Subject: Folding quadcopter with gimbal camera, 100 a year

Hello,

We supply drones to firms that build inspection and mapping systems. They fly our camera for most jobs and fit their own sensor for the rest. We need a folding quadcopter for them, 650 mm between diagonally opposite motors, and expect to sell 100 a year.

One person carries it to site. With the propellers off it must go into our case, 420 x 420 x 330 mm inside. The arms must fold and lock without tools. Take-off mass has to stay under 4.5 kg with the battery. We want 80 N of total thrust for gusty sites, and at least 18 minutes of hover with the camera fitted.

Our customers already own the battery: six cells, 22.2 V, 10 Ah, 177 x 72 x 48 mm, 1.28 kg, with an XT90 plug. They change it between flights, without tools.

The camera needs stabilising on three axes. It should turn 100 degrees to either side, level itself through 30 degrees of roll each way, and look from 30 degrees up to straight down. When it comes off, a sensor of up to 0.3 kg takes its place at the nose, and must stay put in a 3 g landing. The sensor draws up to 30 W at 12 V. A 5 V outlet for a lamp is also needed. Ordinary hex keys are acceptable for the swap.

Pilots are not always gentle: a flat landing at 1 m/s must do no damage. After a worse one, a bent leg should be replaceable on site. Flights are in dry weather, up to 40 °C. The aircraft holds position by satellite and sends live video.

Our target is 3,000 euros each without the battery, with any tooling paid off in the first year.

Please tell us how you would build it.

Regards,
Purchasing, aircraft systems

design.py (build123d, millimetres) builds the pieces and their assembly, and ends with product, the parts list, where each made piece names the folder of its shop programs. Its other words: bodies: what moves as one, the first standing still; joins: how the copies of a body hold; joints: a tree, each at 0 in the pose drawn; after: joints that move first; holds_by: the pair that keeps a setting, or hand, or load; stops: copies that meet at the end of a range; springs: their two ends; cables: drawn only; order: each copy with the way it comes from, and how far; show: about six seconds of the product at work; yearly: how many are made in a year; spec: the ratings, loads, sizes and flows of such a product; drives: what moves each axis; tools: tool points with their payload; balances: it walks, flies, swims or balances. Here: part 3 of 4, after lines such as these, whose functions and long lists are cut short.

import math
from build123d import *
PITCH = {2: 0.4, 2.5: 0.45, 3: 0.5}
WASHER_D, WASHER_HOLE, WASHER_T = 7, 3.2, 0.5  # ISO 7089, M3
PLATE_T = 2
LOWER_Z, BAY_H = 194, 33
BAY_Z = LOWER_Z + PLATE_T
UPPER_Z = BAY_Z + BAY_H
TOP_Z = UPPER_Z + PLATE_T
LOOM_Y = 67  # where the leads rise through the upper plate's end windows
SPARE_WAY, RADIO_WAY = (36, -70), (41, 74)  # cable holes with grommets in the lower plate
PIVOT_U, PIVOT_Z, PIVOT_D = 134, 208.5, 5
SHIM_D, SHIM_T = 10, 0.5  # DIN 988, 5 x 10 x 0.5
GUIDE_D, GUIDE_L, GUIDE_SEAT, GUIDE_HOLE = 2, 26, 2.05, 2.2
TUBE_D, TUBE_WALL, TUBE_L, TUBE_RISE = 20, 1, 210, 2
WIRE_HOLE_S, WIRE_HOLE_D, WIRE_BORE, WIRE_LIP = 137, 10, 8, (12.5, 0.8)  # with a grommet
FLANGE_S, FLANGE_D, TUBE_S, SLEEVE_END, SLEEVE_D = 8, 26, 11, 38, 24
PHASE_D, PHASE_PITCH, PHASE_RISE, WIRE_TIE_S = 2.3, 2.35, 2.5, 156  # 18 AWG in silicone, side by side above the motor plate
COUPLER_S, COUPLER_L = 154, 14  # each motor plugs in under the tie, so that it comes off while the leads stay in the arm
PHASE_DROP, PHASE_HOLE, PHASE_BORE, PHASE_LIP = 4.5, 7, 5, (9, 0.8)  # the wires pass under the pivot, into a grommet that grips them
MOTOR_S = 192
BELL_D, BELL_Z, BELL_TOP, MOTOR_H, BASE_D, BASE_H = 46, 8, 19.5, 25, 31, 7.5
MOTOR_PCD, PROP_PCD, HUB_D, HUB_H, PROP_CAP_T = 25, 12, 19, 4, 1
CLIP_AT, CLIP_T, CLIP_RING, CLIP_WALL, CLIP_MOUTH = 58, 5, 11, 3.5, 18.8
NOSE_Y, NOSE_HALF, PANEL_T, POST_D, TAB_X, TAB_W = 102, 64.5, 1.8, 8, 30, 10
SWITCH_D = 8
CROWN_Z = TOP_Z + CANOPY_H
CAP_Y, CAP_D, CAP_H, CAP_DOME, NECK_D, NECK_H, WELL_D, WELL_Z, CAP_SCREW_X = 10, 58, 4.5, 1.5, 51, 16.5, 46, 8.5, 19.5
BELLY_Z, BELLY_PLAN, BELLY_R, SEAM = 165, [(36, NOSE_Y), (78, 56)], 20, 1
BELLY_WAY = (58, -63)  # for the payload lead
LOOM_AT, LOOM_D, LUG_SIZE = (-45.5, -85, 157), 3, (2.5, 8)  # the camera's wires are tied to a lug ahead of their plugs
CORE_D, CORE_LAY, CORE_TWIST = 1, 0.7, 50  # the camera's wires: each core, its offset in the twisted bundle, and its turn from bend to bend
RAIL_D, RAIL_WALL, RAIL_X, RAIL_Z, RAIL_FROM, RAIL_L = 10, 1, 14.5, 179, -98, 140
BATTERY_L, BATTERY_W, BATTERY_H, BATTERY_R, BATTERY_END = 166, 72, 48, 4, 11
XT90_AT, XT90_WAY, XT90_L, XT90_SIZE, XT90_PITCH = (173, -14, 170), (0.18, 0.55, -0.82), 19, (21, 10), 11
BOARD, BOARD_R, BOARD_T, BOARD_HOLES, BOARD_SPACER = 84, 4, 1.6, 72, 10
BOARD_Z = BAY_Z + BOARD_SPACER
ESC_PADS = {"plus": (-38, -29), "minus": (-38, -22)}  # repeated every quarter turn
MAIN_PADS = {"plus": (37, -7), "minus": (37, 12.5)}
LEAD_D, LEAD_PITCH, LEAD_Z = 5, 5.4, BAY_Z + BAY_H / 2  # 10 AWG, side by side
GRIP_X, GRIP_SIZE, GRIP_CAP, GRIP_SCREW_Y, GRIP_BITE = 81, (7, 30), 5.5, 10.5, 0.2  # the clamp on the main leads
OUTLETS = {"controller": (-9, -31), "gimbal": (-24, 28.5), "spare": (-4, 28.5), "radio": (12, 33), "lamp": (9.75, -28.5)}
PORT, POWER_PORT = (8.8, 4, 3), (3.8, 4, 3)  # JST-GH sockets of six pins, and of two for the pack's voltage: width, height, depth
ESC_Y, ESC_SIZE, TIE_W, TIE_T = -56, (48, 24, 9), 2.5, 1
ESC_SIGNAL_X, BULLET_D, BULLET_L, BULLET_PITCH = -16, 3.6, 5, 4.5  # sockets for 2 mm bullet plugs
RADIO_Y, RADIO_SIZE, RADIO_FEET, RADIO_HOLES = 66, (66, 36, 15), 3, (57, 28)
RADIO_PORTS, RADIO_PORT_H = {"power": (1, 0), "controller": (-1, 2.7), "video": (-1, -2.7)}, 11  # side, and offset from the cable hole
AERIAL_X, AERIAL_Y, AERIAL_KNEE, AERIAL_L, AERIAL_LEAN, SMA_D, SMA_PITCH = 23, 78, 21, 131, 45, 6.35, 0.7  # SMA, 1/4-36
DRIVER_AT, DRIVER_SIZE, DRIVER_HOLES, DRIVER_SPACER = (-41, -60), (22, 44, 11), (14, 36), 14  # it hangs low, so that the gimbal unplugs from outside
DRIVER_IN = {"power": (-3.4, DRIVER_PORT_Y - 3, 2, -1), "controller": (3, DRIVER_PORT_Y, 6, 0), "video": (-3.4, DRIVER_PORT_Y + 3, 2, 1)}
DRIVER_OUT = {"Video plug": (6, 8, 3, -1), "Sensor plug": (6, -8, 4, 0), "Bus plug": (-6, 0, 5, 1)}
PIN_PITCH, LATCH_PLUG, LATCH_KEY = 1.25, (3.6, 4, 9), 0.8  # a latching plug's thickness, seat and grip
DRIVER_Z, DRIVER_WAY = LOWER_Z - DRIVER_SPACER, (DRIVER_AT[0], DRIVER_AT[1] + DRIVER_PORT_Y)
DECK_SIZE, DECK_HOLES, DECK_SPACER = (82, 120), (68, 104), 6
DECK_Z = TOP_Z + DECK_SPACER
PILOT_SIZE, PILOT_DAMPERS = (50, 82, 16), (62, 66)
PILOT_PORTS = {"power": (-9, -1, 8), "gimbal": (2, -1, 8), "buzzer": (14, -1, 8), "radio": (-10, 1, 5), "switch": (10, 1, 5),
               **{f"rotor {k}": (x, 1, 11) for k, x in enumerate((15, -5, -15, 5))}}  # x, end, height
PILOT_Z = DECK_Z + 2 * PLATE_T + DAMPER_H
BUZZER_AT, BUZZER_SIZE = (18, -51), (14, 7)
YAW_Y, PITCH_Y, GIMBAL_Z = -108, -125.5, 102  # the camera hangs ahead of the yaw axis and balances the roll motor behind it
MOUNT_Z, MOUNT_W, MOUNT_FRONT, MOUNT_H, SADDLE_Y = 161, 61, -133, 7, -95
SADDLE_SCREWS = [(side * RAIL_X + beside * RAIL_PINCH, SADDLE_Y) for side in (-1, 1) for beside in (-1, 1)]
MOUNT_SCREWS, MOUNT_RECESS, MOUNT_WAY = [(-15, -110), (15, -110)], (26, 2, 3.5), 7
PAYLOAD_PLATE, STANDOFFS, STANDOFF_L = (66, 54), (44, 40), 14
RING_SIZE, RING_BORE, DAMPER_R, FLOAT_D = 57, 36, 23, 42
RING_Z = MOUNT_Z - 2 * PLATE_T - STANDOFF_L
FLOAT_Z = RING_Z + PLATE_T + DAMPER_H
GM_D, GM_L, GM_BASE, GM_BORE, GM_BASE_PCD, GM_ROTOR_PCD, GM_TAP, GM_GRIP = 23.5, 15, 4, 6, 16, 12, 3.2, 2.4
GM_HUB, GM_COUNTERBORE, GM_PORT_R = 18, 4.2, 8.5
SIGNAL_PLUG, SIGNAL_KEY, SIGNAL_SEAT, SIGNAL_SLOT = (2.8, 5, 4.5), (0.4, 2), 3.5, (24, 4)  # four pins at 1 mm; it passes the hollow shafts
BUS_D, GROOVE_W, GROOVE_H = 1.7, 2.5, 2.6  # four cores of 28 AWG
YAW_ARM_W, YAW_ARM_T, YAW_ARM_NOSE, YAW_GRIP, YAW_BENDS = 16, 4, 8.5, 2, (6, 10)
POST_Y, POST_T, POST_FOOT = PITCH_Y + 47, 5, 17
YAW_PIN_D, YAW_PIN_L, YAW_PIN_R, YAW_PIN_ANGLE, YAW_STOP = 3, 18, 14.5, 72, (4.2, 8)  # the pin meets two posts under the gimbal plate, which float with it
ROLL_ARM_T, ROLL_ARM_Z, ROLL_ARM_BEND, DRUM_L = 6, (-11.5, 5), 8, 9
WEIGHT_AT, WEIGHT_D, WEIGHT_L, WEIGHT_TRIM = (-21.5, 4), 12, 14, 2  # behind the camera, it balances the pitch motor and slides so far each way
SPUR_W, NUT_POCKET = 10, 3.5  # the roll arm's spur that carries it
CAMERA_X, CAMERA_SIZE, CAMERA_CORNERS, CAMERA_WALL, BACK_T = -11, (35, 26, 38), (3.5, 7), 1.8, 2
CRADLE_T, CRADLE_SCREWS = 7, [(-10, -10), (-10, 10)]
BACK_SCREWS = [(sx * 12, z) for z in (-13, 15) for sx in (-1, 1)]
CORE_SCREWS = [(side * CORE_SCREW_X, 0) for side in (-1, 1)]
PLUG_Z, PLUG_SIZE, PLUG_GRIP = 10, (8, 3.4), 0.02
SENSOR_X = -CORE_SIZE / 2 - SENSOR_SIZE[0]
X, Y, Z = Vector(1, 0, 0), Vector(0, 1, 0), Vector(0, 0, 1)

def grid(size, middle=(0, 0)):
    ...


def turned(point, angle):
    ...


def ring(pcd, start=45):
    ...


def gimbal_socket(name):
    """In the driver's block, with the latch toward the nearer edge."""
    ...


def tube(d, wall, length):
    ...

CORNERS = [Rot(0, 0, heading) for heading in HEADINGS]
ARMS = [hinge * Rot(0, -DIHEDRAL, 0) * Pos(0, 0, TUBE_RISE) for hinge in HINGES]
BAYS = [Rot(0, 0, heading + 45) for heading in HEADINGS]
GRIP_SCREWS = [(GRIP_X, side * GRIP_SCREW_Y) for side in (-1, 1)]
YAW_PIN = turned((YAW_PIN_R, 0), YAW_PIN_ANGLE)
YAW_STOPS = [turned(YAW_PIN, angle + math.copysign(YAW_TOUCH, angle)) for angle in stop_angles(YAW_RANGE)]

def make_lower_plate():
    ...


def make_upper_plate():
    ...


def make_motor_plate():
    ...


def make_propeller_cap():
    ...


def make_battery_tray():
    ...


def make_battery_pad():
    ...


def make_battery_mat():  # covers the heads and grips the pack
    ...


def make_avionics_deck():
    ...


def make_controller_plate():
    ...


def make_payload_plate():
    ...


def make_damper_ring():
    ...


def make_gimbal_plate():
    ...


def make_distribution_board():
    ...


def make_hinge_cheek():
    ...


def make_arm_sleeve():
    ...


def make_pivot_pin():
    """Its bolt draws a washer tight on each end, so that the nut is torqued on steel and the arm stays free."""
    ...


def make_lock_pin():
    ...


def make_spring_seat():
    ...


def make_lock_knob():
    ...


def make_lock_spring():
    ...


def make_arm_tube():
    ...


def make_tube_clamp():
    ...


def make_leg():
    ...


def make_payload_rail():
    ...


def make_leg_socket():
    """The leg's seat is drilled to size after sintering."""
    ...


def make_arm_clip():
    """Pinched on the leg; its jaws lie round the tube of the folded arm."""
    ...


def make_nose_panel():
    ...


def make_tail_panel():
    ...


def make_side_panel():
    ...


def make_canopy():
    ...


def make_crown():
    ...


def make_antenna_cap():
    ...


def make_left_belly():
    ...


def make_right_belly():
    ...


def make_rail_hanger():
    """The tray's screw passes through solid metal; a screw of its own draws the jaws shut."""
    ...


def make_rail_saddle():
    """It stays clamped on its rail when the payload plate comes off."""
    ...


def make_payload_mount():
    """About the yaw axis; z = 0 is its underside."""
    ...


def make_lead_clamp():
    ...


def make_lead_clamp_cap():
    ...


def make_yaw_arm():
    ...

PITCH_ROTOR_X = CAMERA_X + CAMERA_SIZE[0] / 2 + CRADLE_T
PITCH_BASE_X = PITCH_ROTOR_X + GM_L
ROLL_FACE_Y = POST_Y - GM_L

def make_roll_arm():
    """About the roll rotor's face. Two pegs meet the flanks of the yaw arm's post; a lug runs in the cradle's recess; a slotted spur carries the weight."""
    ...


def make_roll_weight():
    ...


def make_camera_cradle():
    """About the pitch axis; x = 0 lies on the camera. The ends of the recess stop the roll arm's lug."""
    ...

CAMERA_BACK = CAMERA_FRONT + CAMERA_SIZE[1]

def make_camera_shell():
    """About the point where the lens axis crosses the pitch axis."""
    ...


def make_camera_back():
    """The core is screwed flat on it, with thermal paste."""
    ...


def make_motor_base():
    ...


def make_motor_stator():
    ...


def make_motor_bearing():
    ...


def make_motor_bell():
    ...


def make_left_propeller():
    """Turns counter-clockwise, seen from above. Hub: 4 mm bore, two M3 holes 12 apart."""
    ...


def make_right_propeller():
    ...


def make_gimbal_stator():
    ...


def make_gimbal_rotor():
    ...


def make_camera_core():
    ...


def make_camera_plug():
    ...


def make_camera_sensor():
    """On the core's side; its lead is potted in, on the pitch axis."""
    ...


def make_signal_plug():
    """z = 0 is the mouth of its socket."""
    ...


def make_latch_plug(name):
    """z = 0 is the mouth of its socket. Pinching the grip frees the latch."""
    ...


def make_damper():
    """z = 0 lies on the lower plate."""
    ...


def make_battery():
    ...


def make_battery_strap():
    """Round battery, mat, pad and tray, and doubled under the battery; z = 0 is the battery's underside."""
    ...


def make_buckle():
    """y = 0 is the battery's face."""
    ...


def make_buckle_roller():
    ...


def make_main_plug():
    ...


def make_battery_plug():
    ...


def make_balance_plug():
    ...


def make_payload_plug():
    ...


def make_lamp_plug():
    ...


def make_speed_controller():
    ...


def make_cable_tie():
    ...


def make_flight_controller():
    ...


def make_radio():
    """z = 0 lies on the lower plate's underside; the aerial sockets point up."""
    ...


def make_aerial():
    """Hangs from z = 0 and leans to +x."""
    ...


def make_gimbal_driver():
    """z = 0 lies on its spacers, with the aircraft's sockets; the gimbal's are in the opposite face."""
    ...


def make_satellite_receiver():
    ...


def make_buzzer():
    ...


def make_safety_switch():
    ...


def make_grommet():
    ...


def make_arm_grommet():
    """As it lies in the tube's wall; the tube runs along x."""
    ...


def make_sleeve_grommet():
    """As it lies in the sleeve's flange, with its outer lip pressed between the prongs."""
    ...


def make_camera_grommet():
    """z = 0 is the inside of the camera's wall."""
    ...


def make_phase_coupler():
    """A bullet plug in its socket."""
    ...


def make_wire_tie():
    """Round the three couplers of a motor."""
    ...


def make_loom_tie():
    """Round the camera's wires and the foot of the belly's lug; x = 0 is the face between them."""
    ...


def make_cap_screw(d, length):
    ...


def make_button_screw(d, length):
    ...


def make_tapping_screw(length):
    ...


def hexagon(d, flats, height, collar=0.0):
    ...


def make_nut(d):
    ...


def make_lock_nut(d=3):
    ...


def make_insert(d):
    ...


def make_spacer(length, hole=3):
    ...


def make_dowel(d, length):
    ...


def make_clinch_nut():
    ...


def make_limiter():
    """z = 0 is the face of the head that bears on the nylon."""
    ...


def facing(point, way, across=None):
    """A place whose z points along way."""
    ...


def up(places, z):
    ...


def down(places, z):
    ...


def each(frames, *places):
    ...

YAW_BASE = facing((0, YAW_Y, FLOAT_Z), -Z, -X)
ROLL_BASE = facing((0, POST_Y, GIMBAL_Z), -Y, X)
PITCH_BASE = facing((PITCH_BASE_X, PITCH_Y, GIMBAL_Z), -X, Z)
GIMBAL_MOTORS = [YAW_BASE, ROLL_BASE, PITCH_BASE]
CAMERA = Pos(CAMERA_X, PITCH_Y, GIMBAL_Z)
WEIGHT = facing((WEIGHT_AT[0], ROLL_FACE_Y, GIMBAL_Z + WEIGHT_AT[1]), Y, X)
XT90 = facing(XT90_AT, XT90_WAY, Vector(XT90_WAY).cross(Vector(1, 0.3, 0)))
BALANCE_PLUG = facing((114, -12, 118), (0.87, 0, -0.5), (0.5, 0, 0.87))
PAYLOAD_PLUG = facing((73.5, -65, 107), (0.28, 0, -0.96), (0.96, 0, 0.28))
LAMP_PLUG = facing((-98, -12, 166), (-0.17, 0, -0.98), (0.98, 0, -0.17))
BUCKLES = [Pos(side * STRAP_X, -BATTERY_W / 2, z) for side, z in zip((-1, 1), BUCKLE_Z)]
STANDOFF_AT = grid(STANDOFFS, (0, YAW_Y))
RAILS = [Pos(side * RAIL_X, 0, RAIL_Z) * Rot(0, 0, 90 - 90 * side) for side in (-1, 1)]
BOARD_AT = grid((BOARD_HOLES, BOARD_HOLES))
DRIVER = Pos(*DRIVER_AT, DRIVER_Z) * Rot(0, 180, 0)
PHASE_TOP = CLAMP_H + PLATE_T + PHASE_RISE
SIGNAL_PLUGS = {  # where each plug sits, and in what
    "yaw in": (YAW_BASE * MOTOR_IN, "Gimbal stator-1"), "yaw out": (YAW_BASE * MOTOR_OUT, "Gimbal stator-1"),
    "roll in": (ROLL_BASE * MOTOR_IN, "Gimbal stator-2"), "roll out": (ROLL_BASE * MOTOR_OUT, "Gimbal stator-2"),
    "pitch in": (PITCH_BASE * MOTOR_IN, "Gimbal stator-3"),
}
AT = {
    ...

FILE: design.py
    "Buckle": BUCKLES,
    "Buckle roller": BUCKLES,
    "Main plug": [XT90],
    "Battery plug": [XT90],
    "Balance plug": [BALANCE_PLUG],
    "Payload plug": [PAYLOAD_PLUG],
    "Lamp plug": [LAMP_PLUG],
    "Board spacer": up(BOARD_AT, BAY_Z),
    "Board screw": down(BOARD_AT, LOWER_Z) + up(BOARD_AT, BOARD_Z + BOARD_T),
    "Distribution board": [Pos(0, 0, BOARD_Z)],
    "Speed controller": each(BAYS, Pos(0, ESC_Y, BAY_Z)),
    "Cable tie": each(BAYS, Pos(0, ESC_Y, BAY_Z)),
    "Lead clamp": down([(GRIP_X, 0)], LEAD_Z),
    "Lead clamp cap": up([(GRIP_X, 0)], LEAD_Z),
    "Lead clamp screw": down(GRIP_SCREWS, LOWER_Z),
    "Lead clamp nut": up(GRIP_SCREWS, LEAD_Z + GRIP_CAP),
    "Radio": [Pos(0, RADIO_Y, LOWER_Z) * Rot(0, 180, 0)],
    "Radio screw": up(grid(RADIO_HOLES, (0, RADIO_Y)), BAY_Z),
    "Aerial": [Pos(side * AERIAL_X, AERIAL_Y, BELLY_Z - 0.5) * Rot(0, 0, 90 - 90 * side) for side in (-1, 1)],
    "Gimbal driver": [DRIVER],
    "Driver spacer": up(grid(DRIVER_HOLES, DRIVER_AT), DRIVER_Z),
    "Driver screw": up(grid(DRIVER_HOLES, DRIVER_AT), BAY_Z),
    "Deck spacer": up(grid(DECK_HOLES), TOP_Z),
    "Deck screw": down(grid(DECK_HOLES), UPPER_Z),
    "Deck nut": up(grid(DECK_HOLES), DECK_Z + PLATE_T),
    "Avionics deck": [Pos(0, 0, DECK_Z)],
    "Damper": up(grid(PILOT_DAMPERS), DECK_Z + PLATE_T) + up([(x, y + YAW_Y) for x, y in ring(2 * DAMPER_R, 0)], RING_Z + PLATE_T),
    "Controller plate": [Pos(0, 0, PILOT_Z - PLATE_T)],
    "Flight controller": [Pos(0, 0, PILOT_Z)],
    "Buzzer": up([BUZZER_AT], DECK_Z + PLATE_T),
    "Rail saddle": [Pos(0, SADDLE_Y, 0) * rail for rail in RAILS],
    "Payload mount": [Pos(0, YAW_Y, MOUNT_Z)],
    "Saddle screw": down(SADDLE_SCREWS, MOUNT_Z - PLATE_T),
    "Payload plate": [Pos(0, YAW_Y, MOUNT_Z - PLATE_T)],
    "Mount screw": up(MOUNT_SCREWS, MOUNT_Z + MOUNT_H),
    "Mount nut": down(MOUNT_SCREWS, MOUNT_Z - PLATE_T),
    "Gimbal standoff": up(STANDOFF_AT, RING_Z + PLATE_T),
    "Front standoff screw": up(STANDOFF_AT[:2], MOUNT_Z + MOUNT_H),
    "Standoff screw": up(STANDOFF_AT[2:], MOUNT_Z) + down(STANDOFF_AT, RING_Z),
    "Damper ring": [Pos(0, YAW_Y, RING_Z)],
    "Gimbal plate": [Pos(0, YAW_Y, FLOAT_Z)],
    "Yaw stop": down([(x, y + YAW_Y) for x, y in YAW_STOPS], FLOAT_Z + PLATE_T),
    "Gimbal stator": GIMBAL_MOTORS,
    "Gimbal rotor": GIMBAL_MOTORS,
    "Stator screw": each([YAW_BASE], *down(ring(GM_BASE_PCD), -PLATE_T)) + each([PITCH_BASE], *down(ring(GM_BASE_PCD), -GM_GRIP)),
    "Post screw": each([ROLL_BASE], *down(ring(GM_BASE_PCD), -POST_T)),
    "Rotor screw": each([YAW_BASE], *up(ring(GM_ROTOR_PCD), GM_L + YAW_GRIP)) + each(GIMBAL_MOTORS[1:], *up(ring(GM_ROTOR_PCD), GM_L + GM_GRIP)),
    "Signal plug": [place for place, _ in SIGNAL_PLUGS.values()],
    **{name: [DRIVER * gimbal_socket(name)] for name in DRIVER_OUT},
    "Loom tie": [Pos(LOOM_AT)],
    "Yaw arm": [Pos(0, YAW_Y, FLOAT_Z - GM_L)],
    "Yaw pin": [Pos(0, YAW_Y, FLOAT_Z - GM_L) * Pos(*YAW_PIN, -YAW_ARM_T)],
    "Roll arm": [Pos(0, ROLL_FACE_Y, GIMBAL_Z)],
    "Roll weight": [WEIGHT],
    "Weight screw": [WEIGHT * Pos(0, 0, WEIGHT_L)],
    "Weight nut": each([WEIGHT], *down([(0, 0)], NUT_POCKET - ROLL_ARM_T)),
    "Camera cradle": [Pos(PITCH_ROTOR_X - CRADLE_T, PITCH_Y, GIMBAL_Z)],
    "Cradle screw": [facing((PITCH_ROTOR_X, PITCH_Y + y, GIMBAL_Z + z), X) for y, z in CRADLE_SCREWS],
    "Camera shell": [CAMERA],
    "Camera core": [CAMERA],
    "Camera sensor": [CAMERA],
    "Camera back": [CAMERA * Pos(0, CAMERA_BACK, 0)],
    "Back screw": each([CAMERA], *[facing((x, CAMERA_BACK + BACK_T, z), Y) for x, z in BACK_SCREWS]),
    "Core screw": each([CAMERA], *[facing((x, CAMERA_BACK + BACK_T, z), Y) for x, z in CORE_SCREWS]),
    "Camera plug": [CAMERA * Pos(-CAMERA_SIZE[0] / 2, 0, PLUG_Z)],
    "Camera grommet": [CAMERA * facing((CAMERA_WALL - CAMERA_SIZE[0] / 2, 0, 0), -X, -Z)],
}


def placed(name, piece):
    return [place * piece for place in AT[name]]


if __name__ == "__main__":
    assembly = Compound(children=[
        *placed("Lower plate", make_lower_plate()),  # Lower plate
        *placed("Upper plate", make_upper_plate()),  # Upper plate
        *placed("Hinge cheek", make_hinge_cheek()),  # Hinge cheek
        *placed("Arm sleeve", make_arm_sleeve()),  # Arm sleeve
        *placed("Pivot pin", make_pivot_pin()),  # Pivot pin
        *placed("Pivot shim", tube(SHIM_D, (SHIM_D - PIVOT_D) / 2, SHIM_T)),  # Pivot shim
        *placed("Pivot washer", tube(WASHER_D, (WASHER_D - WASHER_HOLE) / 2, WASHER_T)),  # Pivot washer
        *placed("Pivot screw", make_button_screw(3, 35)),  # Pivot screw
        *placed("Pivot nut", make_lock_nut()),  # Pivot nut
        *placed("Lock pin", make_lock_pin()),  # Lock pin
        *placed("Guide rod", make_dowel(GUIDE_D, GUIDE_L)),  # Guide rod
        *placed("Lock spring", make_lock_spring()),  # Lock spring
        *placed("Spring seat", make_spring_seat()),  # Spring seat
        *placed("Lock knob", make_lock_knob()),  # Lock knob
        *placed("Knob screw", make_cap_screw(3, 10)),  # Knob screw
        *placed("Upper hinge screw", make_button_screw(3, 8)),  # Upper hinge screw
        *placed("Lower hinge screw", make_button_screw(3, 8)),  # Lower hinge screw
        *placed("Arm tube", make_arm_tube()),  # Arm tube
        *placed("Arm grommet", make_arm_grommet()),  # Arm grommet
        *placed("Sleeve grommet", make_sleeve_grommet()),  # Sleeve grommet
        *placed("Wire tie", make_wire_tie()),  # Wire tie
        *placed("Phase coupler", make_phase_coupler()),  # Phase coupler
        *placed("Sleeve screw", make_cap_screw(2.5, 10)),  # Sleeve screw
        *placed("Tube clamp", make_tube_clamp()),  # Tube clamp
        *placed("Motor plate", make_motor_plate()),  # Motor plate
        *placed("Clamp screw", make_cap_screw(3, 35)),  # Clamp screw
        *placed("Clamp nut", make_lock_nut()),  # Clamp nut
        *placed("Motor base", make_motor_base()),  # Motor base
        *placed("Motor stator", make_motor_stator()),  # Motor stator
        *placed("Motor bearing", make_motor_bearing()),  # Motor bearing
        *placed("Motor bell", make_motor_bell()),  # Motor bell
        *placed("Motor screw", make_button_screw(3, 6)),  # Motor screw
        *placed("Left propeller", make_left_propeller()),  # Left propeller
        *placed("Right propeller", make_right_propeller()),  # Right propeller
        *placed("Propeller cap", make_propeller_cap()),  # Propeller cap
        *placed("Propeller screw", make_cap_screw(3, 8)),  # Propeller screw
        *placed("Leg socket", make_leg_socket()),  # Leg socket
        *placed("Clinch nut", make_clinch_nut()),  # Clinch nut
        *placed("Limiter", make_limiter()),  # Limiter
        *placed("Base screw", make_button_screw(3, 12)),  # Base screw
        *placed("Leg", make_leg()),  # Leg
        *placed("Socket screw", make_button_screw(2.5, 14)),  # Socket screw
        *placed("Socket nut", make_lock_nut(2.5)),  # Socket nut
        *placed("Arm clip", make_arm_clip()),  # Arm clip
        *placed("Clip screw", make_cap_screw(2, 8)),  # Clip screw
        *placed("Clip nut", make_nut(2)),  # Clip nut
        *placed("Nose panel", make_nose_panel()),  # Nose panel
        *placed("Tail panel", make_tail_panel()),  # Tail panel
        *placed("Side panel", make_side_panel()),  # Side panel
        *placed("Grommet", make_grommet()),  # Grommet
        *placed("Safety switch", make_safety_switch()),  # Safety switch
        *placed("Switch nut", hexagon(SWITCH_D, 10, 2)),  # Switch nut
        *placed("Panel insert", make_insert(3)),  # Panel insert
        *placed("Panel screw", make_button_screw(3, 6)),  # Panel screw
        *placed("Left belly", make_left_belly()),  # Left belly
        *placed("Right belly", make_right_belly()),  # Right belly
        *placed("Belly screw", make_button_screw(3, 8)),  # Belly screw

        *placed("Canopy", make_canopy()),  # Canopy
        *placed("Canopy screw", make_button_screw(3, 8)),  # Canopy screw
        *placed("Canopy insert", make_insert(2.5)),  # Canopy insert
        *placed("Crown", make_crown()),  # Crown
        *placed("Crown screw", make_button_screw(2.5, 6)),  # Crown screw
        *placed("Niche screw", make_button_screw(2.5, 8)),  # Niche screw
        *placed("Satellite receiver", make_satellite_receiver()),  # Satellite receiver
        *placed("Antenna cap", make_antenna_cap()),  # Antenna cap
        *placed("Cap screw", make_tapping_screw(6.5)),  # Cap screw
        *placed("Rail hanger", make_rail_hanger()),  # Rail hanger
        *placed("Payload rail", make_payload_rail()),  # Payload rail
        *placed("Battery tray", make_battery_tray()),  # Battery tray
        *placed("Hanger screw", make_button_screw(3, 35)),  # Hanger screw
        *placed("Hanger nut", make_clinch_nut()),  # Hanger nut
        *placed("Rail screw", make_cap_screw(3, 16)),  # Rail screw
        *placed("Battery pad", make_battery_pad()),  # Battery pad
        *placed("Battery mat", make_battery_mat()),  # Battery mat
        *placed("Battery", make_battery()),  # Battery
        *placed("Battery strap", make_battery_strap()),  # Battery strap
        *placed("Buckle", make_buckle()),  # Buckle
        *placed("Buckle roller", make_buckle_roller()),  # Buckle roller
        *placed("Main plug", make_main_plug()),  # Main plug
        *placed("Battery plug", make_battery_plug()),  # Battery plug
        *placed("Balance plug", make_balance_plug()),  # Balance plug
        *placed("Payload plug", make_payload_plug()),  # Payload plug
        *placed("Lamp plug", make_lamp_plug()),  # Lamp plug
        *placed("Board spacer", make_spacer(BOARD_SPACER)),  # Board spacer
        *placed("Board screw", make_button_screw(3, 6)),  # Board screw
        *placed("Distribution board", make_distribution_board()),  # Distribution board
        *placed("Speed controller", make_speed_controller()),  # Speed controller
        *placed("Cable tie", make_cable_tie()),  # Cable tie
        *placed("Lead clamp", make_lead_clamp()),  # Lead clamp
        *placed("Lead clamp cap", make_lead_clamp_cap()),  # Lead clamp cap
        *placed("Lead clamp screw", make_button_screw(3, 30)),  # Lead clamp screw
        *placed("Lead clamp nut", make_lock_nut()),  # Lead clamp nut
        *placed("Radio", make_radio()),  # Radio
        *placed("Radio screw", make_button_screw(3, 6)),  # Radio screw
        *placed("Aerial", make_aerial()),  # Aerial
        *placed("Gimbal driver", make_gimbal_driver()),  # Gimbal driver
        *placed("Driver spacer", make_spacer(DRIVER_SPACER, 3.2)),  # Driver spacer
        *placed("Driver screw", make_button_screw(3, 20)),  # Driver screw
        *placed("Deck spacer", make_spacer(DECK_SPACER, 3.2)),  # Deck spacer
        *placed("Deck screw", make_button_screw(3, 16)),  # Deck screw
        *placed("Deck nut", make_lock_nut()),  # Deck nut
        *placed("Avionics deck", make_avionics_deck()),  # Avionics deck
        *placed("Damper", make_damper()),  # Damper
        *placed("Controller plate", make_controller_plate()),  # Controller plate
        *placed("Flight controller", make_flight_controller()),  # Flight controller
        *placed("Buzzer", make_buzzer()),  # Buzzer
        *placed("Rail saddle", make_rail_saddle()),  # Rail saddle
        *placed("Payload mount", make_payload_mount()),  # Payload mount
        *placed("Saddle screw", make_button_screw(3, 8)),  # Saddle screw
        *placed("Payload plate", make_payload_plate()),  # Payload plate
        *placed("Mount screw", make_button_screw(2.5, 12)),  # Mount screw
        *placed("Mount nut", make_nut(2.5)),  # Mount nut
        *placed("Gimbal standoff", make_spacer(STANDOFF_L)),  # Gimbal standoff
        *placed("Front standoff screw", make_button_screw(3, 14)),  # Front standoff screw
        *placed("Standoff screw", make_button_screw(3, 6)),  # Standoff screw
        *placed("Damper ring", make_damper_ring()),  # Damper ring
        *placed("Gimbal plate", make_gimbal_plate()),  # Gimbal plate
        *placed("Yaw stop", tube(YAW_STOP[0], (YAW_STOP[0] - 2.5) / 2, YAW_STOP[1])),  # Yaw stop
        *placed("Gimbal stator", make_gimbal_stator()),  # Gimbal stator
        *placed("Gimbal rotor", make_gimbal_rotor()),  # Gimbal rotor
        *placed("Stator screw", make_cap_screw(2, 5)),  # Stator screw
        *placed("Post screw", make_cap_screw(2, 8)),  # Post screw
        *placed("Rotor screw", make_cap_screw(2, 5)),  # Rotor screw
        *placed("Signal plug", make_signal_plug()),  # Signal plug
        *placed("Video plug", make_latch_plug("Video plug")),  # Video plug
        *placed("Sensor plug", make_latch_plug("Sensor plug")),  # Sensor plug
        *placed("Bus plug", make_latch_plug("Bus plug")),  # Bus plug
        *placed("Loom tie", make_loom_tie()),  # Loom tie
        *placed("Yaw arm", make_yaw_arm()),  # Yaw arm
        *placed("Yaw pin", make_dowel(YAW_PIN_D, YAW_PIN_L)),  # Yaw pin
        *placed("Roll arm", make_roll_arm()),  # Roll arm
        *placed("Roll weight", make_roll_weight()),  # Roll weight
        *placed("Weight screw", make_button_screw(3, 20)),  # Weight screw
        *placed("Weight nut", make_nut(3)),  # Weight nut
        *placed("Camera cradle", make_camera_cradle()),  # Camera cradle
        *placed("Cradle screw", make_tapping_screw(13)),  # Cradle screw
        *placed("Camera shell", make_camera_shell()),  # Camera shell
        *placed("Camera core", make_camera_core()),  # Camera core
        *placed("Camera sensor", make_camera_sensor()),  # Camera sensor
        *placed("Camera back", make_camera_back()),  # Camera back
        *placed("Back screw", make_tapping_screw(6.5)),  # Back screw
        *placed("Core screw", make_cap_screw(2, 5)),  # Core screw
        *placed("Camera plug", make_camera_plug()),  # Camera plug
        *placed("Camera grommet", make_camera_grommet()),  # Camera grommet
    ])


def copies(*names):
    return [f"{name}-{k + 1}" for name in names for k in range(len(AT[name]))]


def share(k, *names, among=4):
    """The copies that belong to corner k, or to gimbal motor k."""
    return [copy for name in names for each_has in [len(AT[name]) // among] for copy in copies(name)[k * each_has:(k + 1) * each_has]]


def spot(frame, *point):
    return (frame * Pos(*point)).position


def way(frame, *direction):
    return spot(frame, *direction) - frame.position


def made(folder, material, finish):
    return {"folder": folder, "material": material, "finish": finish}


def unit(name, material, finish, grams, **more):
    return {"bought": name, "material": material, "finish": finish, "grams": grams, **more}


def standard(name, finish="blackened steel"):
    return {"bought": name, "finish": finish}


def threads(d, places, start, end):
    return [{"male": False, "d": d, "pitch": PITCH[d], "from": [x, y, start], "to": [x, y, end]} for x, y in places]


def lead(d, finish, *corners, bend=0):
    """A cable along straight runs between corners, each (body, point) or a point on the frame, rounded to bend."""
    bodies = [c[0] if isinstance(c, tuple) and isinstance(c[0], str) else "frame" for c in corners]
    points = [Vector(c[1] if isinstance(c, tuple) and isinstance(c[0], str) else c) for c in corners]
    runs = [b - a for a, b in zip(points, points[1:])]
    turns = [0, *[math.tan(math.radians(a.get_angle(b)) / 2) for a, b in zip(runs, runs[1:])], 0]
    fits = [0.98 * run.length / max(a + b, 1e-6) for run, a, b in zip(runs, turns, turns[1:])]
    through = [[bodies[0], points[0], runs[0].normalized()]]
    for k in range(1, len(runs)):
        back = turns[k] * min(bend or 4 * d, fits[k - 1], fits[k])
        for side, run in ((-1, runs[k - 1]), (1, runs[k])):
            point = points[k] + run.normalized() * (side * back)
            if (point - through[-1][1]).length > 0.8 and (point - points[-1]).length > 0.8:
                through.append([bodies[k], point, run.normalized()])
    through.append([bodies[-1], points[-1], runs[-1].normalized()])
    return {"d": d, "finish": finish, "through": through}


def put(names, along=None, travel=30, **more):
    return {"put": [names] if isinstance(names, str) else names, **({"from": along, "travel": travel} if along else {}), **more}


def fit(names, travel=20, side=1):
    """Each copy comes in along its own z."""
    return [put(name, way(AT[name.rpartition("-")[0]][int(name.rpartition("-")[2]) - 1], 0, 0, side), travel) for name in names]


def built(group, steps, along, travel):
    return [{"group": group, "steps": steps}, put("@" + group, along, travel)]


QUARTERS = range(4)
PLACES = ["rear right", "rear left", "front left", "front right"]
PROPELLERS = ["Left propeller-1", "Right propeller-1", "Left propeller-2", "Right propeller-2"]
LAMINATE, SHEET, CARBON, SHELL, BLACK = "phenolic laminate", "aluminium 6061-T6", "#1f2426 plastic", "#2b3436 plastic", "black anodised"
MOTOR = "brushless outrunner motor 4008, 380 KV, 22 A, 25.2 V, shaft 4"
GIMBAL_MOTOR = "brushless gimbal motor 1806, 12 V, 0.6 A at peak torque, hollow shaft 6, with two bearings, 12-bit magnetic encoder and its own driver on a serial bus"
STRAP = "hook-and-loop battery strap 18 x 330 with buckle"
BOARD_TOP, LOOM_Z, ESC_PORT = BOARD_Z + BOARD_T, UPPER_Z - 5, BAY_Z + ESC_SIZE[2] / 2


def plugs(*names):
    return [f"Signal plug-{list(SIGNAL_PLUGS).index(name) + 1}" for name in names]


def plug_end(name, out=0.0):
    return spot(SIGNAL_PLUGS[name][0], 0, 0, SIGNAL_PLUG[2] - SIGNAL_SEAT + out)


def grip_end(name, across=0.0):
    return spot(AT[name][0], 0, across, LATCH_PLUG[2])


def phase_wire(k, lane):
    """Side by side from the speed controller, in a free bow under the pivot, bunched through grommet and tube, and side by side again to its coupler; from there the motor's own tail."""
    arm, flat, bunched = f"{PLACES[k]} arm", lane * PHASE_PITCH, lane * PHASE_D / 2
    lift = PHASE_D / math.sqrt(3) * (0.5 if lane else -1)
    n, under, slant, bend = lift - PHASE_DROP, PIVOT_Z - 6, math.radians(60), 3.1 * PHASE_D
    mouth, hole = FLANGE_S - bend * math.tan(math.pi / 8), WIRE_HOLE_S - lift / math.sin(slant)
    rise = [hole + (z - TUBE_D / 2 + TUBE_WALL / 2) / math.tan(slant) for z in (n, PHASE_TOP)]
    bay = lead(PHASE_D, "black rubber", spot(BAYS[k], ESC_SIZE[0] / 2 - BULLET_L, ESC_Y + lane * BULLET_PITCH, ESC_PORT), spot(BAYS[k], ESC_SIZE[0] / 2 + 8, ESC_Y + lane * BULLET_PITCH, ESC_PORT),
               spot(CORNERS[k], -ESC_Y * math.sqrt(2) - flat, flat, under), spot(CORNERS[k], PIVOT_U - 20, flat, under), bend=12)
    along = [(mouth - 2.2, bunched, n - 2.2), (mouth, bunched, n), (rise[0], bunched, n), (rise[1], flat, PHASE_TOP), (COUPLER_S, lane * BULLET_D, PHASE_TOP)]
    tail = [(COUPLER_S + COUPLER_L, lane * BULLET_D, PHASE_TOP), (MOTOR_S - math.sqrt(BASE_D ** 2 / 4 - flat ** 2) + 0.1, flat, PHASE_TOP)]
    in_arm, to_motor = (lead(PHASE_D, "black rubber", *[(arm, spot(ARMS[k], *corner)) for corner in corners], bend=2 * bend) for corners in (along, tail))
    return [{**bay, "through": bay["through"] + in_arm["through"]}, to_motor]


def supply_wire(k, pole):
    (x, y), (start, out), z = ESC_PADS[pole], (ESC_Y + 5, -47) if pole == "plus" else (ESC_Y, -51), BOARD_TOP + 1.4
    corners = [(-ESC_SIZE[0] / 2, start, ESC_PORT), (out + 14, start, ESC_PORT), (out, start + 8, z), (out, y, z), (x, y, z)]
    return lead(2.8, "red rubber" if pole == "plus" else "black rubber", *[spot(BAYS[k], *corner) for corner in corners], bend=8.5)


def pilot_port(name, z, y=LOOM_Y):
    """From height z in the bay, up through the upper plate and into a socket of the flight controller."""
    x, end, height = PILOT_PORTS[name]
    return [(x, end * y, z), (x, end * y, PILOT_Z + height), (x, end * (PILOT_SIZE[1] / 2 - PORT[2]), PILOT_Z + height)]


def radio_port(name, z):
    side, y, level = RADIO_PORTS[name][0], RADIO_WAY[1] + RADIO_PORTS[name][1], LOWER_Z - RADIO_PORT_H
    return [(side * RADIO_WAY[0], y, z), (side * RADIO_WAY[0], y, level), (side * (RADIO_SIZE[0] / 2 - PORT[2]), y, level)]


def driver_port(name, z):
    floor = spot(DRIVER, *DRIVER_IN[name][:2], LATCH_PLUG[1])
    return [(floor.X, floor.Y, z), floor]


def signal_wire(k):
    start, z = spot(BAYS[k], ESC_SIGNAL_X, ESC_Y, BAY_Z + ESC_SIZE[2] - PORT[2]), LOOM_Z - 1.6 * k + 3
    rise = pilot_port(f"rotor {k}", z, LOOM_Y + 3)
    return lead(1.5, "white rubber", start, (start.X, start.Y, z), *([] if start.Y > 50 else [(rise[0][0], LOOM_Y - 22, z)]), *rise)


def outlet(name, z):
    return [(*OUTLETS[name], BOARD_TOP), (*OUTLETS[name], z)]


def main_leads(pole):
    side, colour = (1, "red rubber") if pole == "plus" else (-1, "black rubber")
    (x, y), lane, pin = MAIN_PADS[pole], -side * LEAD_PITCH / 2, side * XT90_PITCH / 2
    top, foot = spot(XT90, pin, 0, 0), spot(XT90, pin, 0, 2 * XT90_L - 4)
    back = Vector(XT90_WAY).normalized()
    return [lead(LEAD_D, colour, (x, y, BOARD_TOP + LEAD_D / 2), (46, y, BOARD_TOP + LEAD_D / 2), (70, lane, LEAD_Z), (103, lane, LEAD_Z), (131, -30 - 2 * side, 188 + 3 * side), top - back * 11 - X * 5, top, bend=30),
            lead(LEAD_D, colour, foot, foot + back * 19, (142, 14 + 3 * side, 128 + 2 * side), (110, 5 * side, 138), (BATTERY_L / 2 + BATTERY_END, 5 * side, 140), bend=30)]


def camera_wire(k, colour):
    """Three twisted cores to the camera's plug and four to its sensor. From the tie each bundle hangs in one bight, just long enough for the gimbal's range, and stays above the camera's underside."""
    side = -CAMERA_SIZE[0] / 2
    name, core, count, bight, ends = (("Video plug", k, 3, [(-70, -150, 161), (-68, -183, 144), (-62, -161, 126)], [(side - 32, 0, PLUG_Z + 1), (side - 20, 0, PLUG_Z)]) if k < 3 else
                                      ("Sensor plug", k - 3, 4, [(-66, -140, 149), (-75, -164, 128), (-68, -146, 105)], [(side - 20, 0, -3), (side - 5, 0, 0), (SENSOR_X, 0, 0)]))
    start = grip_end(name, (core - (count - 1) / 2) * PIN_PITCH)
    tied = Vector(LOOM_AT) + Vector(k % 3 - 2.5, 0, k // 3 - 1) * CORE_D
    hanging = [Vector(LOOM_AT), *map(Vector, bight), *[spot(CAMERA, *end) for end in ends]]
    normals = [Plane(origin=here, z_dir=here - before, x_dir=(here - before).cross(Y + Z)) for before, here in zip(hanging, hanging[1:])]
    laid = [normal.from_local_coords(turned((CORE_LAY, 0), 360 * core / count + CORE_TWIST * min(n, len(bight) + 1))) for n, normal in enumerate(normals)]
    return lead(CORE_D, colour, start, start - Z * (start.Y - tied.Y) / 2, tied + Y * 4, tied - Y * 24, *laid[:len(bight)], *[("camera", point) for point in laid[len(bight):]], bend=25)


def gimbal_bus():
    """Supply and bus for the gimbal's motors, in three leads: from the driver through the payload plate's notch to yaw, through its shaft to roll, and through that one's to pitch."""
    bend, sunk, off = 3 * BUS_D, GROOVE_H - BUS_D / 2 - 0.15, BUS_D
    arm_z, roll_y, side_x = FLOAT_Z - GM_L - sunk, ROLL_FACE_Y - sunk, PITCH_BASE_X + DRUM_L - 1 - sunk
    start, over, behind = grip_end("Bus plug"), plug_end("yaw out", out=bend).Z, plug_end("roll in", out=bend).Y
    to_yaw = [start, start - Z * (bend + 2), start + Vector(3 * bend, 0, -bend - 2), (0, start.Y - bend, over), plug_end("yaw in", out=bend), plug_end("yaw in")]
    to_roll = [plug_end("yaw out"), plug_end("yaw out", out=bend), (0, YAW_Y + off, over),
               *[("yaw", corner) for corner in ((0, YAW_Y - off, arm_z), (0, behind, arm_z), plug_end("roll in", out=bend), plug_end("roll in"))]]
    to_pitch = [*[("yaw", corner) for corner in (plug_end("roll out"), plug_end("roll out", out=bend), (0, behind, GIMBAL_Z + off))],
                *[("roll", corner) for corner in ((-off, roll_y, GIMBAL_Z), (side_x, roll_y, GIMBAL_Z), (side_x, PITCH_Y + GM_PORT_R, GIMBAL_Z), plug_end("pitch in"))]]
    return [lead(BUS_D, "black rubber", *corners, bend=bend) for corners in (to_yaw, to_roll, to_pitch)]


# Supply: 22.2 V from the six-cell pack through the XT90, 23 A in hover and 78 A at most, behind six parallel fuses of 20 A.
# Rotors: 40 A speed controllers on 16 AWG from the board's pads, three phase wires of 18 AWG each with bullet plugs at controller and motor, and a signal lead from the flight controller.
# Each further rail has a fuse of its own, and each converter limits its own current, so that a short at one outlet leaves the others up:
#   5 V, 0.6 A of 3 A: the flight controller alone, with the board's current and voltage signals; through it the satellite receiver, buzzer and safety switch.
#   22.2 V, 0.2 A of 1 A: the radio.
#   12 V, 2.1 A of 3 A: the gimbal driver, which feeds the camera (0.17 A), the camera's inertial sensor, and on one bus the three motors with their encoders (0.6 A each).
#   12 V 3 A: the payload plug.  5 V 3 A: the lamp plug.
# No plug enters a socket of another voltage. On the board: radio JST-PH of 2 pins, 12 V outlets JST-XH of 2, lamp JST-XH of 4, flight controller a signal plug of 6.
#   On the gimbal driver: camera 3 pins, sensor 4, motor bus 5, each with its key in another place.
# The gimbal driver closes its loops on the camera's sensor. Three latching plugs under the belly, the loom's tie and the damper ring's four screws take the gimbal off.
# The pack has no protection of its own: the flight controller watches its voltage and lands before 19.8 V.
# Stop: the safety switch and the radio's kill command stop the speed controllers; the XT90 isolates the pack.
CABLES = [
    *main_leads("plus"), *main_leads("minus"),
    *[lead(2, colour, (BATTERY_L / 2 + BATTERY_END, y, 127), (BATTERY_L / 2 + BATTERY_END + 6, y, 127), spot(BALANCE_PLUG, x, 0, -7), spot(BALANCE_PLUG, x, 0, 0)) for colour, x, y in (("red rubber", -2, -14), ("black rubber", 2, -11))],
    *[supply_wire(k, pole) for k in QUARTERS for pole in ESC_PADS],
    *[wire for k in QUARTERS for lane in (-1, 0, 1) for wire in phase_wire(k, lane)],
    *[signal_wire(k) for k in QUARTERS],
    lead(2.4, "red rubber", *outlet("controller", LOOM_Z), *pilot_port("power", LOOM_Z)),
    lead(2, "red rubber", *outlet("gimbal", LOOM_Z - 4), *driver_port("power", LOOM_Z - 4)),
    lead(2, "red rubber", *outlet("radio", LOOM_Z - 5), *radio_port("power", LOOM_Z - 5)),
    lead(2.6, "black rubber", *outlet("spare", LOOM_Z - 4), (*SPARE_WAY, LOOM_Z - 4), (*SPARE_WAY, 181), (*BELLY_WAY, 176), (BELLY_WAY[0] + 4, -65, 138), spot(PAYLOAD_PLUG, 0, 0, -10), spot(PAYLOAD_PLUG, 0, 0, 0)),
    lead(2, "red rubber", *outlet("lamp", LOOM_Z - 6.5), (-45, 0, LOOM_Z - 6.5), (-72, 0, LEAD_Z), (-101, 0, LEAD_Z), (-101, -8, 190), spot(LAMP_PLUG, 0, 0, -12), spot(LAMP_PLUG, 0, 0, 0)),
    lead(2, "grey rubber", *pilot_port("radio", LOOM_Z - 6)[::-1], *radio_port("controller", LOOM_Z - 6)),
    lead(2, "grey rubber", *pilot_port("gimbal", LOOM_Z - 8, LOOM_Y + 5)[::-1], *driver_port("controller", LOOM_Z - 8)),
    lead(1.6, "blue rubber", *driver_port("video", LOOM_Z - 9)[::-1], *radio_port("video", LOOM_Z - 9)),
    lead(2.4, "black rubber", (14, -13, PILOT_Z + PILOT_SIZE[2] - PORT[2]), *[(x, y, CROWN_Z - 3) for x, y in ((14, -13), (24, 4), (22, 28), (-22, 28), (-22, -8), (0, -8), (0, CAP_Y))], (0, CAP_Y, CROWN_Z + WELL_Z)),  # a loop lets the canopy lift off
    lead(1.5, "black rubber", (PILOT_PORTS["buzzer"][0], BUZZER_AT[1], DECK_Z + PLATE_T + BUZZER_SIZE[1]), *pilot_port("buzzer", 0, -BUZZER_AT[1])[1:]),
    lead(2, "black rubber", (0, NOSE_Y - 13, LEAD_Z), (0, NOSE_Y - 20, LEAD_Z), *pilot_port("switch", LEAD_Z)),
    *[camera_wire(k, colour + " rubber") for k, colour in enumerate(("red", "black", "white", "orange", "green", "white", "black"))],
    *gimbal_bus(),
]


def hinge_steps(k):
    """The three leads go through the sleeve's bare hole, plug by plug; the slit grommet is laid round them and pressed in; then the tube slides over them, and they are drawn out of its hole."""
    out, across = way(CORNERS[k], 1, 0, 0), way(CORNERS[k], 0, 1, 0)
    cheeks, shims, n = share(k, "Hinge cheek"), share(k, "Pivot shim"), k + 1
    lock = [put(f"Lock pin-{n}"), put(f"Guide rod-{n}", -out), put(f"Lock spring-{n}", -out), put(f"Spring seat-{n}", -out)]
    sleeve = [put(f"Arm sleeve-{n}"), put(f"Sleeve grommet-{n}", way(ARMS[k], 1, 0, 0), 35), put(f"Arm tube-{n}", way(ARMS[k], 1, 0, 0), 40), *fit(share(k, "Sleeve screw", "Arm grommet"))]
    hinge = [put(cheeks[0]), put(f"Pivot pin-{n}", -across), put(shims[0], across), *built(f"sleeve {n}", sleeve, across, 40), put(shims[1], across), *built(f"lock {n}", lock, across, 40),
             put(cheeks[1], across), *fit(share(k, "Pivot washer", "Pivot screw", "Pivot nut"), 40), *fit(share(k, "Lock knob", "Knob screw"))]
    return [*built(f"hinge {n}", hinge, Z, 40), put(share(k, "Lower hinge screw"), -Z, 14), put(f"Leg socket-{n}", -Z), put(share(k, "Limiter"), -Z, 10), put(share(k, "Base screw"), -Z, 14)]


def arm_steps(k):
    """With the bay still open, the leads are plugged into controller and motor and its direction is tried. The clamps are drawn up with the four motor plates on a levelling jig."""
    top, n, clamps = way(ARMS[k], 0, 0, 1), k + 1, share(k, "Tube clamp")
    motor = [put(f"Motor plate-{n}"), put(share(k, "Clamp screw"), top, 40), put(share(k, "Motor base", "Motor stator", "Motor bearing", "Motor bell"), top), put(share(k, "Motor screw"), -top)]
    return [put(clamps[:2], top), *built(f"motor {n}", motor, top, 40), put(clamps[2:], -top), put(share(k, "Clamp nut"), -top),
            *fit(share(k, "Phase coupler")), put(f"Wire tie-{n}", in_place="tied")]


def leg_steps(k):
    n = k + 1
    return [*fit([f"Leg-{n}"], 30, -1), *fit(share(k, "Socket screw", "Socket nut"), 16), *fit([f"Arm clip-{n}"], CLIP_AT + 10, -1), *fit(share(k, "Clip screw", "Clip nut"))]


def gimbal_motor(k):
    return share(k, "Gimbal stator", "Gimbal rotor", among=3)


def panel(name, inserts):
    return [put(name), *fit([f"Panel insert-{n + end}" for n in inserts for end in (0, 8)])]


ORDER = [
    put("Lower plate-1"), put(copies("Clinch nut", "Hanger nut"), Z), *fit(copies("Grommet")[2:], 10),
    *[step for k in QUARTERS for step in hinge_steps(k)],
    put(copies("Board spacer"), Z), put(copies("Board screw")[:4], -Z), put(copies("Driver spacer"), -Z), put("Gimbal driver-1", -Z), put(copies("Driver screw"), Z),
    put(copies("Rail hanger"), -Z), put(copies("Payload rail"), -Y, RAIL_L), put(copies("Rail screw")[:4], -Z),
    put("Battery tray-1", -Z), put(copies("Hanger screw"), -Z, 40),
    put("Battery pad-1", -Z), put("Battery mat-1", -Z), put(copies("Battery strap"), in_place="threaded"),
    put("Distribution board-1", Z), put(copies("Board screw")[4:], Z),
    put("Radio-1", -Z), put(copies("Radio screw"), Z),
    put(copies("Speed controller"), Z), put(copies("Cable tie"), in_place="tied"),
    *[step for k in QUARTERS for step in arm_steps(k)],
    *built("nose", panel("Nose panel-1", (1, 2)), Z, 40),
    *built("tail", [*panel("Tail panel-1", (3, 4)), *fit(copies("Safety switch", "Switch nut"))], Z, 40),
    *built("left side", [*panel("Side panel-1", (5, 6)), *fit(["Grommet-1"], 10)], Z, 40),
    *built("right side", [*panel("Side panel-2", (7, 8)), *fit(["Grommet-2"], 10)], Z, 40),
    put(copies("Panel screw")[4:], -Z), put("Lead clamp-1", Z), put("Lead clamp cap-1", Z), put(copies("Lead clamp screw"), -Z, 35), put(copies("Lead clamp nut"), Z),
    *built("deck", [put("Upper plate-1"), put(copies("Deck screw"), -Z), put(copies("Deck spacer"), Z), put("Avionics deck-1", Z), put(copies("Deck nut"), Z), put(copies("Damper")[:4], Z),
                    put("Controller plate-1", Z), put(["Flight controller-1", "Buzzer-1"], Z)], Z, 40),
    put(copies("Upper hinge screw") + copies("Panel screw")[:4], Z),
    put(copies("Rail saddle"), -Y), *fit(copies("Rail screw")[4:]),
    put(["Left belly-1", "Right belly-1"], -Z, 60), put(copies("Belly screw"), -Z, 40), put(copies("Aerial"), -Z),
    *built("payload plate", [put("Payload plate-1"), put(copies("Gimbal standoff")[2:], -Z), put(copies("Standoff screw")[:2], Z), put("Payload mount-1", Z), put(copies("Mount screw", "Front standoff screw"), Z),
                             put(copies("Mount nut") + copies("Gimbal standoff")[:2], -Z)], -Z, 30),
    put(copies("Saddle screw"), -Z),
    *built("isolator", [put("Damper ring-1"), put(copies("Damper")[4:], Z), *built("gimbal plate", [put("Gimbal plate-1"), put(copies("Yaw stop"), Z)], Z, 30),
                        put(gimbal_motor(0), -Z), put(copies("Stator screw")[:4], Z), put(plugs("yaw in", "yaw out"), Z, 10)], -Z, 40),
    put(copies("Standoff screw")[2:], -Z),
    *built("yaw arm", [put("Yaw arm-1"), put("Yaw pin-1", Z, 15)], -Z, 30), put(share(0, "Rotor screw", among=3), -Z),
    put(gimbal_motor(1), -Y, 20), put(copies("Post screw") + plugs("roll in", "roll out"), Y, 15),
    *built("roll arm", [put("Roll arm-1"), *fit(copies("Roll weight", "Weight screw", "Weight nut"), 25)], -Y, 25), put(share(1, "Rotor screw", among=3), -Y, 10),
    put(gimbal_motor(2), -X, 20), put(copies("Stator screw")[4:] + plugs("pitch in"), X, 15), put("Camera cradle-1", -X, 20), put(share(2, "Rotor screw", among=3), -X, 15),
    *built("camera", [put("Camera back-1"), put("Camera core-1", -Y), put(copies("Core screw"), Y), put("Camera sensor-1", -X), put("Camera shell-1", -Y, 40), put(copies("Back screw"), Y),
                      put(copies("Camera plug", "Camera grommet"), -X)], -X, 40),
    put(copies("Cradle screw"), X), put(copies(*DRIVER_OUT), -Z, 10), put("Loom tie-1", in_place="tied"),
    *built("canopy", [put("Canopy-1"), put(copies("Canopy insert"), Z)], Z, 50), put(copies("Canopy screw"), Z),
    *built("crown", [put("Crown-1"), put("Satellite receiver-1", Z), put("Antenna cap-1", Z), put(copies("Cap screw"), -Z)], Z, 30), put(copies("Crown screw", "Niche screw"), Z),
    *[step for k in QUARTERS for step in leg_steps(k)],
    put("Battery-1", X, BATTERY_L), put(copies("Buckle", "Buckle roller"), -Y, 10),
    put(["Main plug-1", "Balance plug-1", "Payload plug-1", "Lamp plug-1"], -Z), *fit(["Battery plug-1"]),
    *fit(PROPELLERS + copies("Propeller cap", "Propeller screw")),
]

product = {
    "name": "Folding quadcopter with gimbal camera",
    "yearly": 100,
    "balances": True,
    "pieces": {
        "Lower plate": made("lower_plate", SHEET, BLACK),
        "Upper plate": made("upper_plate", SHEET, BLACK),
        "Motor plate": made("motor_plate", SHEET, BLACK),
        "Propeller cap": made("propeller_cap", SHEET, BLACK),
        "Battery tray": made("battery_tray", SHEET, BLACK),
        "Avionics deck": made("avionics_deck", LAMINATE, CARBON),
        "Controller plate": made("controller_plate", LAMINATE, CARBON),
        "Payload plate": made("payload_plate", SHEET, BLACK),
        "Damper ring": made("damper_ring", SHEET, BLACK),
        "Gimbal plate": made("gimbal_plate", SHEET, BLACK),
        "Hinge cheek": made("hinge_cheek", "aluminium 6061-T6", BLACK),
        "Arm sleeve": made("arm_sleeve", "aluminium 6061-T6", BLACK),
        "Tube clamp": made("tube_clamp", "aluminium 6061-T6", BLACK),
        "Arm tube": made("arm_tube", "aluminium 6061-T6", BLACK),
        "Leg": made("leg", "aluminium 7075-T6", BLACK),
        "Payload rail": made("payload_rail", "aluminium 6061-T6", BLACK),
        "Pivot pin": made("pivot_pin", "stainless steel 303", "stainless steel"),
        "Lock pin": made("lock_pin", "stainless steel 303", "stainless steel"),
        "Spring seat": made("spring_seat", "stainless steel 303", "stainless steel"),
        "Lock knob": made("lock_knob", "aluminium 6061-T6", "#d8402a anodised"),
        "Lock spring": made("lock_spring", "stainless steel 304", "stainless steel"),
        "Canopy": made("canopy", "PA12", SHELL),
        "Crown": made("crown", "PA12", SHELL),
        "Antenna cap": made("antenna_cap", "PA12", SHELL),
        "Nose panel": made("nose_panel", "PA12", SHELL),
        "Tail panel": made("tail_panel", "PA12", SHELL),
        "Side panel": made("side_panel", "PA12", SHELL),
        "Left belly": made("left_belly", "PA12", SHELL),
        "Right belly": made("right_belly", "PA12", SHELL),
        "Leg socket": made("leg_socket", "PA12", "black plastic"),
        "Arm clip": made("arm_clip", "PA12", "black plastic"),  # drawn rigid: its jaws spring 0.6 each as the tube snaps in, and hold it with 8 N
        "Rail hanger": made("rail_hanger", "aluminium 6061-T6", BLACK),
        "Rail saddle": made("rail_saddle", "aluminium 6061-T6", BLACK),
        "Lead clamp": made("lead_clamp", "PA12", "black plastic"),
        "Lead clamp cap": made("lead_clamp_cap", "PA12", "black plastic"),
        "Payload mount": made("payload_mount", "PA12", "black plastic"),
        "Yaw arm": made("yaw_arm", "aluminium 6061-T6", BLACK),
        "Roll arm": made("roll_arm", "PA12", "black plastic"),
        "Roll weight": made("roll_weight", "brass C360", "brass"),
        "Camera cradle": made("camera_cradle", "PA12", "black plastic"),
        "Camera shell": made("camera_shell", "PA12", "black plastic"),
        "Camera back": made("camera_back", "aluminium 6061-T6", BLACK),
        "Battery pad": made("battery_pad", "foam", "black rubber"),
        "Battery mat": made("battery_mat", "rubber", "black rubber"),
        "Distribution board": made("distribution_board", "FR4", "green"),
        "Motor base": unit(MOTOR, "aluminium 7075", BLACK, 14, threads=threads(3, ring(MOTOR_PCD), 0, 5)),
        "Motor stator": unit(MOTOR, "copper on silicon steel", "copper", 52),
        "Motor bearing": unit(MOTOR, "steel", "steel", 1),
        "Motor bell": unit(MOTOR, "aluminium and steel", BLACK, 37, threads=threads(3, [(-PROP_PCD / 2, 0), (PROP_PCD / 2, 0)], MOTOR_H, MOTOR_H - 4.5)),
        "Left propeller": unit("carbon propeller 15 x 5, counter-clockwise", "carbon fibre", "#3a4446 plastic", 22),
        "Right propeller": unit("carbon propeller 15 x 5, clockwise", "carbon fibre", "#3a4446 plastic", 22),
        "Gimbal stator": unit(GIMBAL_MOTOR, "aluminium, copper and steel", "plain aluminium", 13, threads=threads(2, ring(GM_BASE_PCD), 0, GM_BASE)),
        "Gimbal rotor": unit(GIMBAL_MOTOR, "aluminium and steel", BLACK, 10, threads=threads(2, ring(GM_ROTOR_PCD), GM_L, GM_L - GM_TAP - 0.3)),
        "Camera core": unit("camera module 19 x 19 with M12 lens, 12 V 2 W", "aluminium and glass", BLACK, 18, threads=[{"male": False, "d": 2, "pitch": PITCH[2], "from": [x, CAMERA_BACK, z], "to": [x, CAMERA_BACK - 4, z]} for x, z in CORE_SCREWS]),
        "Camera sensor": unit("inertial sensor for a gimbal's camera, three gyroscopes and three accelerometers, with fixed lead, 5 V 0.05 W", "circuit board in ABS", "black plastic", 1),
        "Signal plug": unit("keyed signal plug, 4 pins at 1 mm, 2 A", "PA6", "white plastic", 0.1),
        **{name: unit(f"keyed latching plug, {pins} pins at 1.25 mm, 2 A", "PA6", "black plastic", 0.3) for name, (_, _, pins, _) in DRIVER_OUT.items()},
        "Camera plug": unit("keyed camera plug, 3 pins, with boot", "PA6", "black plastic", 1),
        "Damper": unit("silicone damper ball 11.5 x 8 for 6 mm holes", "silicone", "black rubber", 0.7),
        "Battery": unit("lithium polymer battery pack 6S, 22.2 V 10 Ah, 15 C", "lithium cells in shrink film", "#d5dad6 plastic", 1280),
        "Battery strap": unit(STRAP, "fabric", "#e8501c fabric", 6, flexible=True),
        "Buckle": unit(STRAP, "acetal (POM)", "black plastic", 0.5),
        "Buckle roller": unit(STRAP, "steel", "zinc steel", 0.6),
        "Main plug": unit("XT90 plug, male, 90 A, on the main leads", "PA6", "#f0be28 plastic", 8),
        "Battery plug": unit("XT90 plug, female, 90 A, on the battery leads", "PA6", "#f0be28 plastic", 8),
        "Balance plug": unit("JST-XH balance plug, 7 pins, with guard", "PA6", "white plastic", 2),
        "Payload plug": unit("keyed payload plug, 2 pins, 12 V 3 A", "PA6", "black plastic", 2),
        "Lamp plug": unit("JST-RCY plug, 2 pins, 5 V 3 A", "PA6", "black plastic", 0.5),
        "Speed controller": unit("brushless speed controller 6S 40 A in shrink sleeve", "circuit board", "black plastic", 26),
        "Cable tie": unit("cable tie 2.5 x 100, nylon, 80 N", "pa66", "black plastic", 0.3, flexible=True),
        "Wire tie": unit("cable tie 2.5 x 100, nylon, 80 N", "pa66", "black plastic", 0.1, flexible=True),
        "Loom tie": unit("releasable cable tie 2.5 x 100, nylon, 80 N", "pa66", "black plastic", 0.1, flexible=True),
        "Phase coupler": unit("bullet connector 2 mm, plug and socket in shrink sleeve, 25 A", "brass", "black plastic", 0.6),
        "Flight controller": unit("flight controller 5 V 2 W with gyroscopes, accelerometers and barometer", "circuit board in ABS", "dark grey plastic", 40),
        "Radio": unit("radio unit for control, telemetry and video, 2.4 GHz, 7 to 28 V, 4 W", "aluminium", BLACK, 70, threads=threads(3, grid(RADIO_HOLES), 0, 6) + [{"male": True, "d": SMA_D, "pitch": SMA_PITCH, "from": [x, AERIAL_Y - RADIO_Y, LOWER_Z - BELLY_Z], "to": [x, AERIAL_Y - RADIO_Y, LOWER_Z - BELLY_Z + 6]} for x in (-AERIAL_X, AERIAL_X)]),
        "Aerial": unit("hinged dipole antenna 2.4 GHz, SMA", "TPE", "black plastic", 11, threads=[{"male": False, "d": SMA_D, "pitch": SMA_PITCH, "from": [0, 0, 0], "to": [0, 0, -6]}]),
        "Gimbal driver": unit("three-axis brushless gimbal controller with motor bus and sensor input, 12 V 3 A", "circuit board in aluminium", BLACK, 16, threads=threads(3, grid(DRIVER_HOLES), 0, 6)),
        "Satellite receiver": unit("satellite receiver with compass and patch antenna, 5 V 0.3 W", "circuit board and ceramic", "#c8b48c plastic", 16),
        "Buzzer": unit("piezo buzzer 5 V 0.1 W", "ABS", "black plastic", 2),
        "Safety switch": unit("lit push switch M8, 5 V 0.1 A", "aluminium", BLACK, 3, threads=[{"male": True, "d": SWITCH_D, "pitch": 0.75, "from": [0, 0, 0], "to": [0, 0, -9]}]),
        "Switch nut": unit("panel nut M8 x 0.75", "brass", "nickel", 0.8, threads=[{"male": False, "d": SWITCH_D, "pitch": 0.75, "from": [0, 0, 0], "to": [0, 0, 2]}]),
        "Grommet": unit("open cable grommet, hole 16, bore 12, groove 2", "rubber", "black rubber", 1),
        "Arm grommet": unit("open cable grommet, hole 10, bore 8, groove 1", "rubber", "black rubber", 0.2),
        "Sleeve grommet": unit("slit cable grommet, hole 7, bore 5, groove 3", "rubber", "black rubber", 0.1),
        "Camera grommet": unit("slit strain-relief grommet, hole 8, bore 2.4, groove 1.8", "rubber", "black rubber", 0.2),
        "Limiter": unit("headed compression limiter for M3, steel, outside 5, 7 under the head", "steel", "zinc steel", 1),
        "Pivot shim": unit("shim ring 5 x 10 x 0.5, steel, DIN 988", "steel", "steel", 0.2),

        "Board spacer": unit("aluminium round spacer M3 x 10, threaded, outside 6", "aluminium", "plain aluminium", 0.6, threads=threads(3, [(0, 0)], 0, BOARD_SPACER)),
        "Gimbal standoff": unit("aluminium round spacer M3 x 14, threaded, outside 6", "aluminium", BLACK, 0.9, threads=threads(3, [(0, 0)], 0, STANDOFF_L)),
        "Driver spacer": unit("aluminium round spacer M3 x 14, plain, outside 6", "aluminium", "plain aluminium", 0.8),
        "Deck spacer": unit("aluminium round spacer M3 x 6, plain, outside 6", "aluminium", "plain aluminium", 0.3),
        "Pivot washer": standard("ISO7089 M3", "stainless steel"),
        "Pivot screw": standard("ISO7380 M3x35", "stainless steel"),
        "Pivot nut": standard("ISO10511 M3", "zinc steel"),
        "Knob screw": standard("ISO4762 M3x10"),
        "Guide rod": standard("ISO2338 2x26", "stainless steel"),
        "Upper hinge screw": standard("ISO7380 M3x8"),
        "Canopy screw": standard("ISO7380 M3x8"),
        "Belly screw": standard("ISO7380 M3x8"),
        "Lower hinge screw": standard("ISO7380 M3x8"),
        "Base screw": standard("ISO7380 M3x12"),
        "Clinch nut": standard("CLINCH M3", "zinc steel"),
        "Lead clamp screw": standard("ISO7380 M3x30"),
        "Lead clamp nut": standard("ISO10511 M3", "stainless steel"),
        "Yaw pin": standard("ISO2338 3x18", "stainless steel"),
        "Yaw stop": standard("STANDOFF M2.5x8"),
        "Sleeve screw": standard("ISO4762 M2.5x10"),
        "Clamp screw": standard("ISO4762 M3x35"),
        "Clamp nut": standard("ISO10511 M3", "stainless steel"),
        "Hanger nut": standard("CLINCH M3", "zinc steel"),
        "Deck nut": standard("ISO10511 M3", "stainless steel"),
        "Motor screw": standard("ISO7380 M3x6"),
        "Panel screw": standard("ISO7380 M3x6"),
        "Board screw": standard("ISO7380 M3x6"),
        "Radio screw": standard("ISO7380 M3x6"),
        "Driver screw": standard("ISO7380 M3x20"),
        "Standoff screw": standard("ISO7380 M3x6"),
        "Propeller screw": standard("ISO4762 M3x8", "stainless steel"),
        "Socket screw": standard("ISO7380 M2.5x14", "stainless steel"),
        "Socket nut": standard("ISO10511 M2.5", "stainless steel"),
        "Mount nut": standard("ISO4032 M2.5", "stainless steel"),
        "Clip screw": standard("ISO4762 M2x8"),
        "Clip nut": standard("ISO4032 M2"),
        "Panel insert": standard("INSERT M3x4", "brass"),
        "Canopy insert": standard("INSERT M2.5x4", "brass"),
        "Crown screw": standard("ISO7380 M2.5x6"),
        "Niche screw": standard("ISO7380 M2.5x8", "stainless steel"),
        "Cap screw": standard("TAPPING 2.2x6.5"),
        "Back screw": standard("TAPPING 2.2x6.5"),
        "Cradle screw": standard("TAPPING 2.2x13"),
        "Hanger screw": standard("ISO7380 M3x35"),
        "Rail screw": standard("ISO4762 M3x16"),
        "Deck screw": standard("ISO7380 M3x16"),
        "Saddle screw": standard("ISO7380 M3x8"),
        "Mount screw": standard("ISO7380 M2.5x12"),
        "Front standoff screw": standard("ISO7380 M3x14", "stainless steel"),
        "Stator screw": standard("ISO4762 M2x5"),
        "Post screw": standard("ISO4762 M2x8"),
        "Rotor screw": standard("ISO4762 M2x5"),
        "Core screw": standard("ISO4762 M2x5"),
        "Weight screw": standard("ISO7380 M3x20"),
        "Weight nut": standard("ISO4032 M3"),
    },
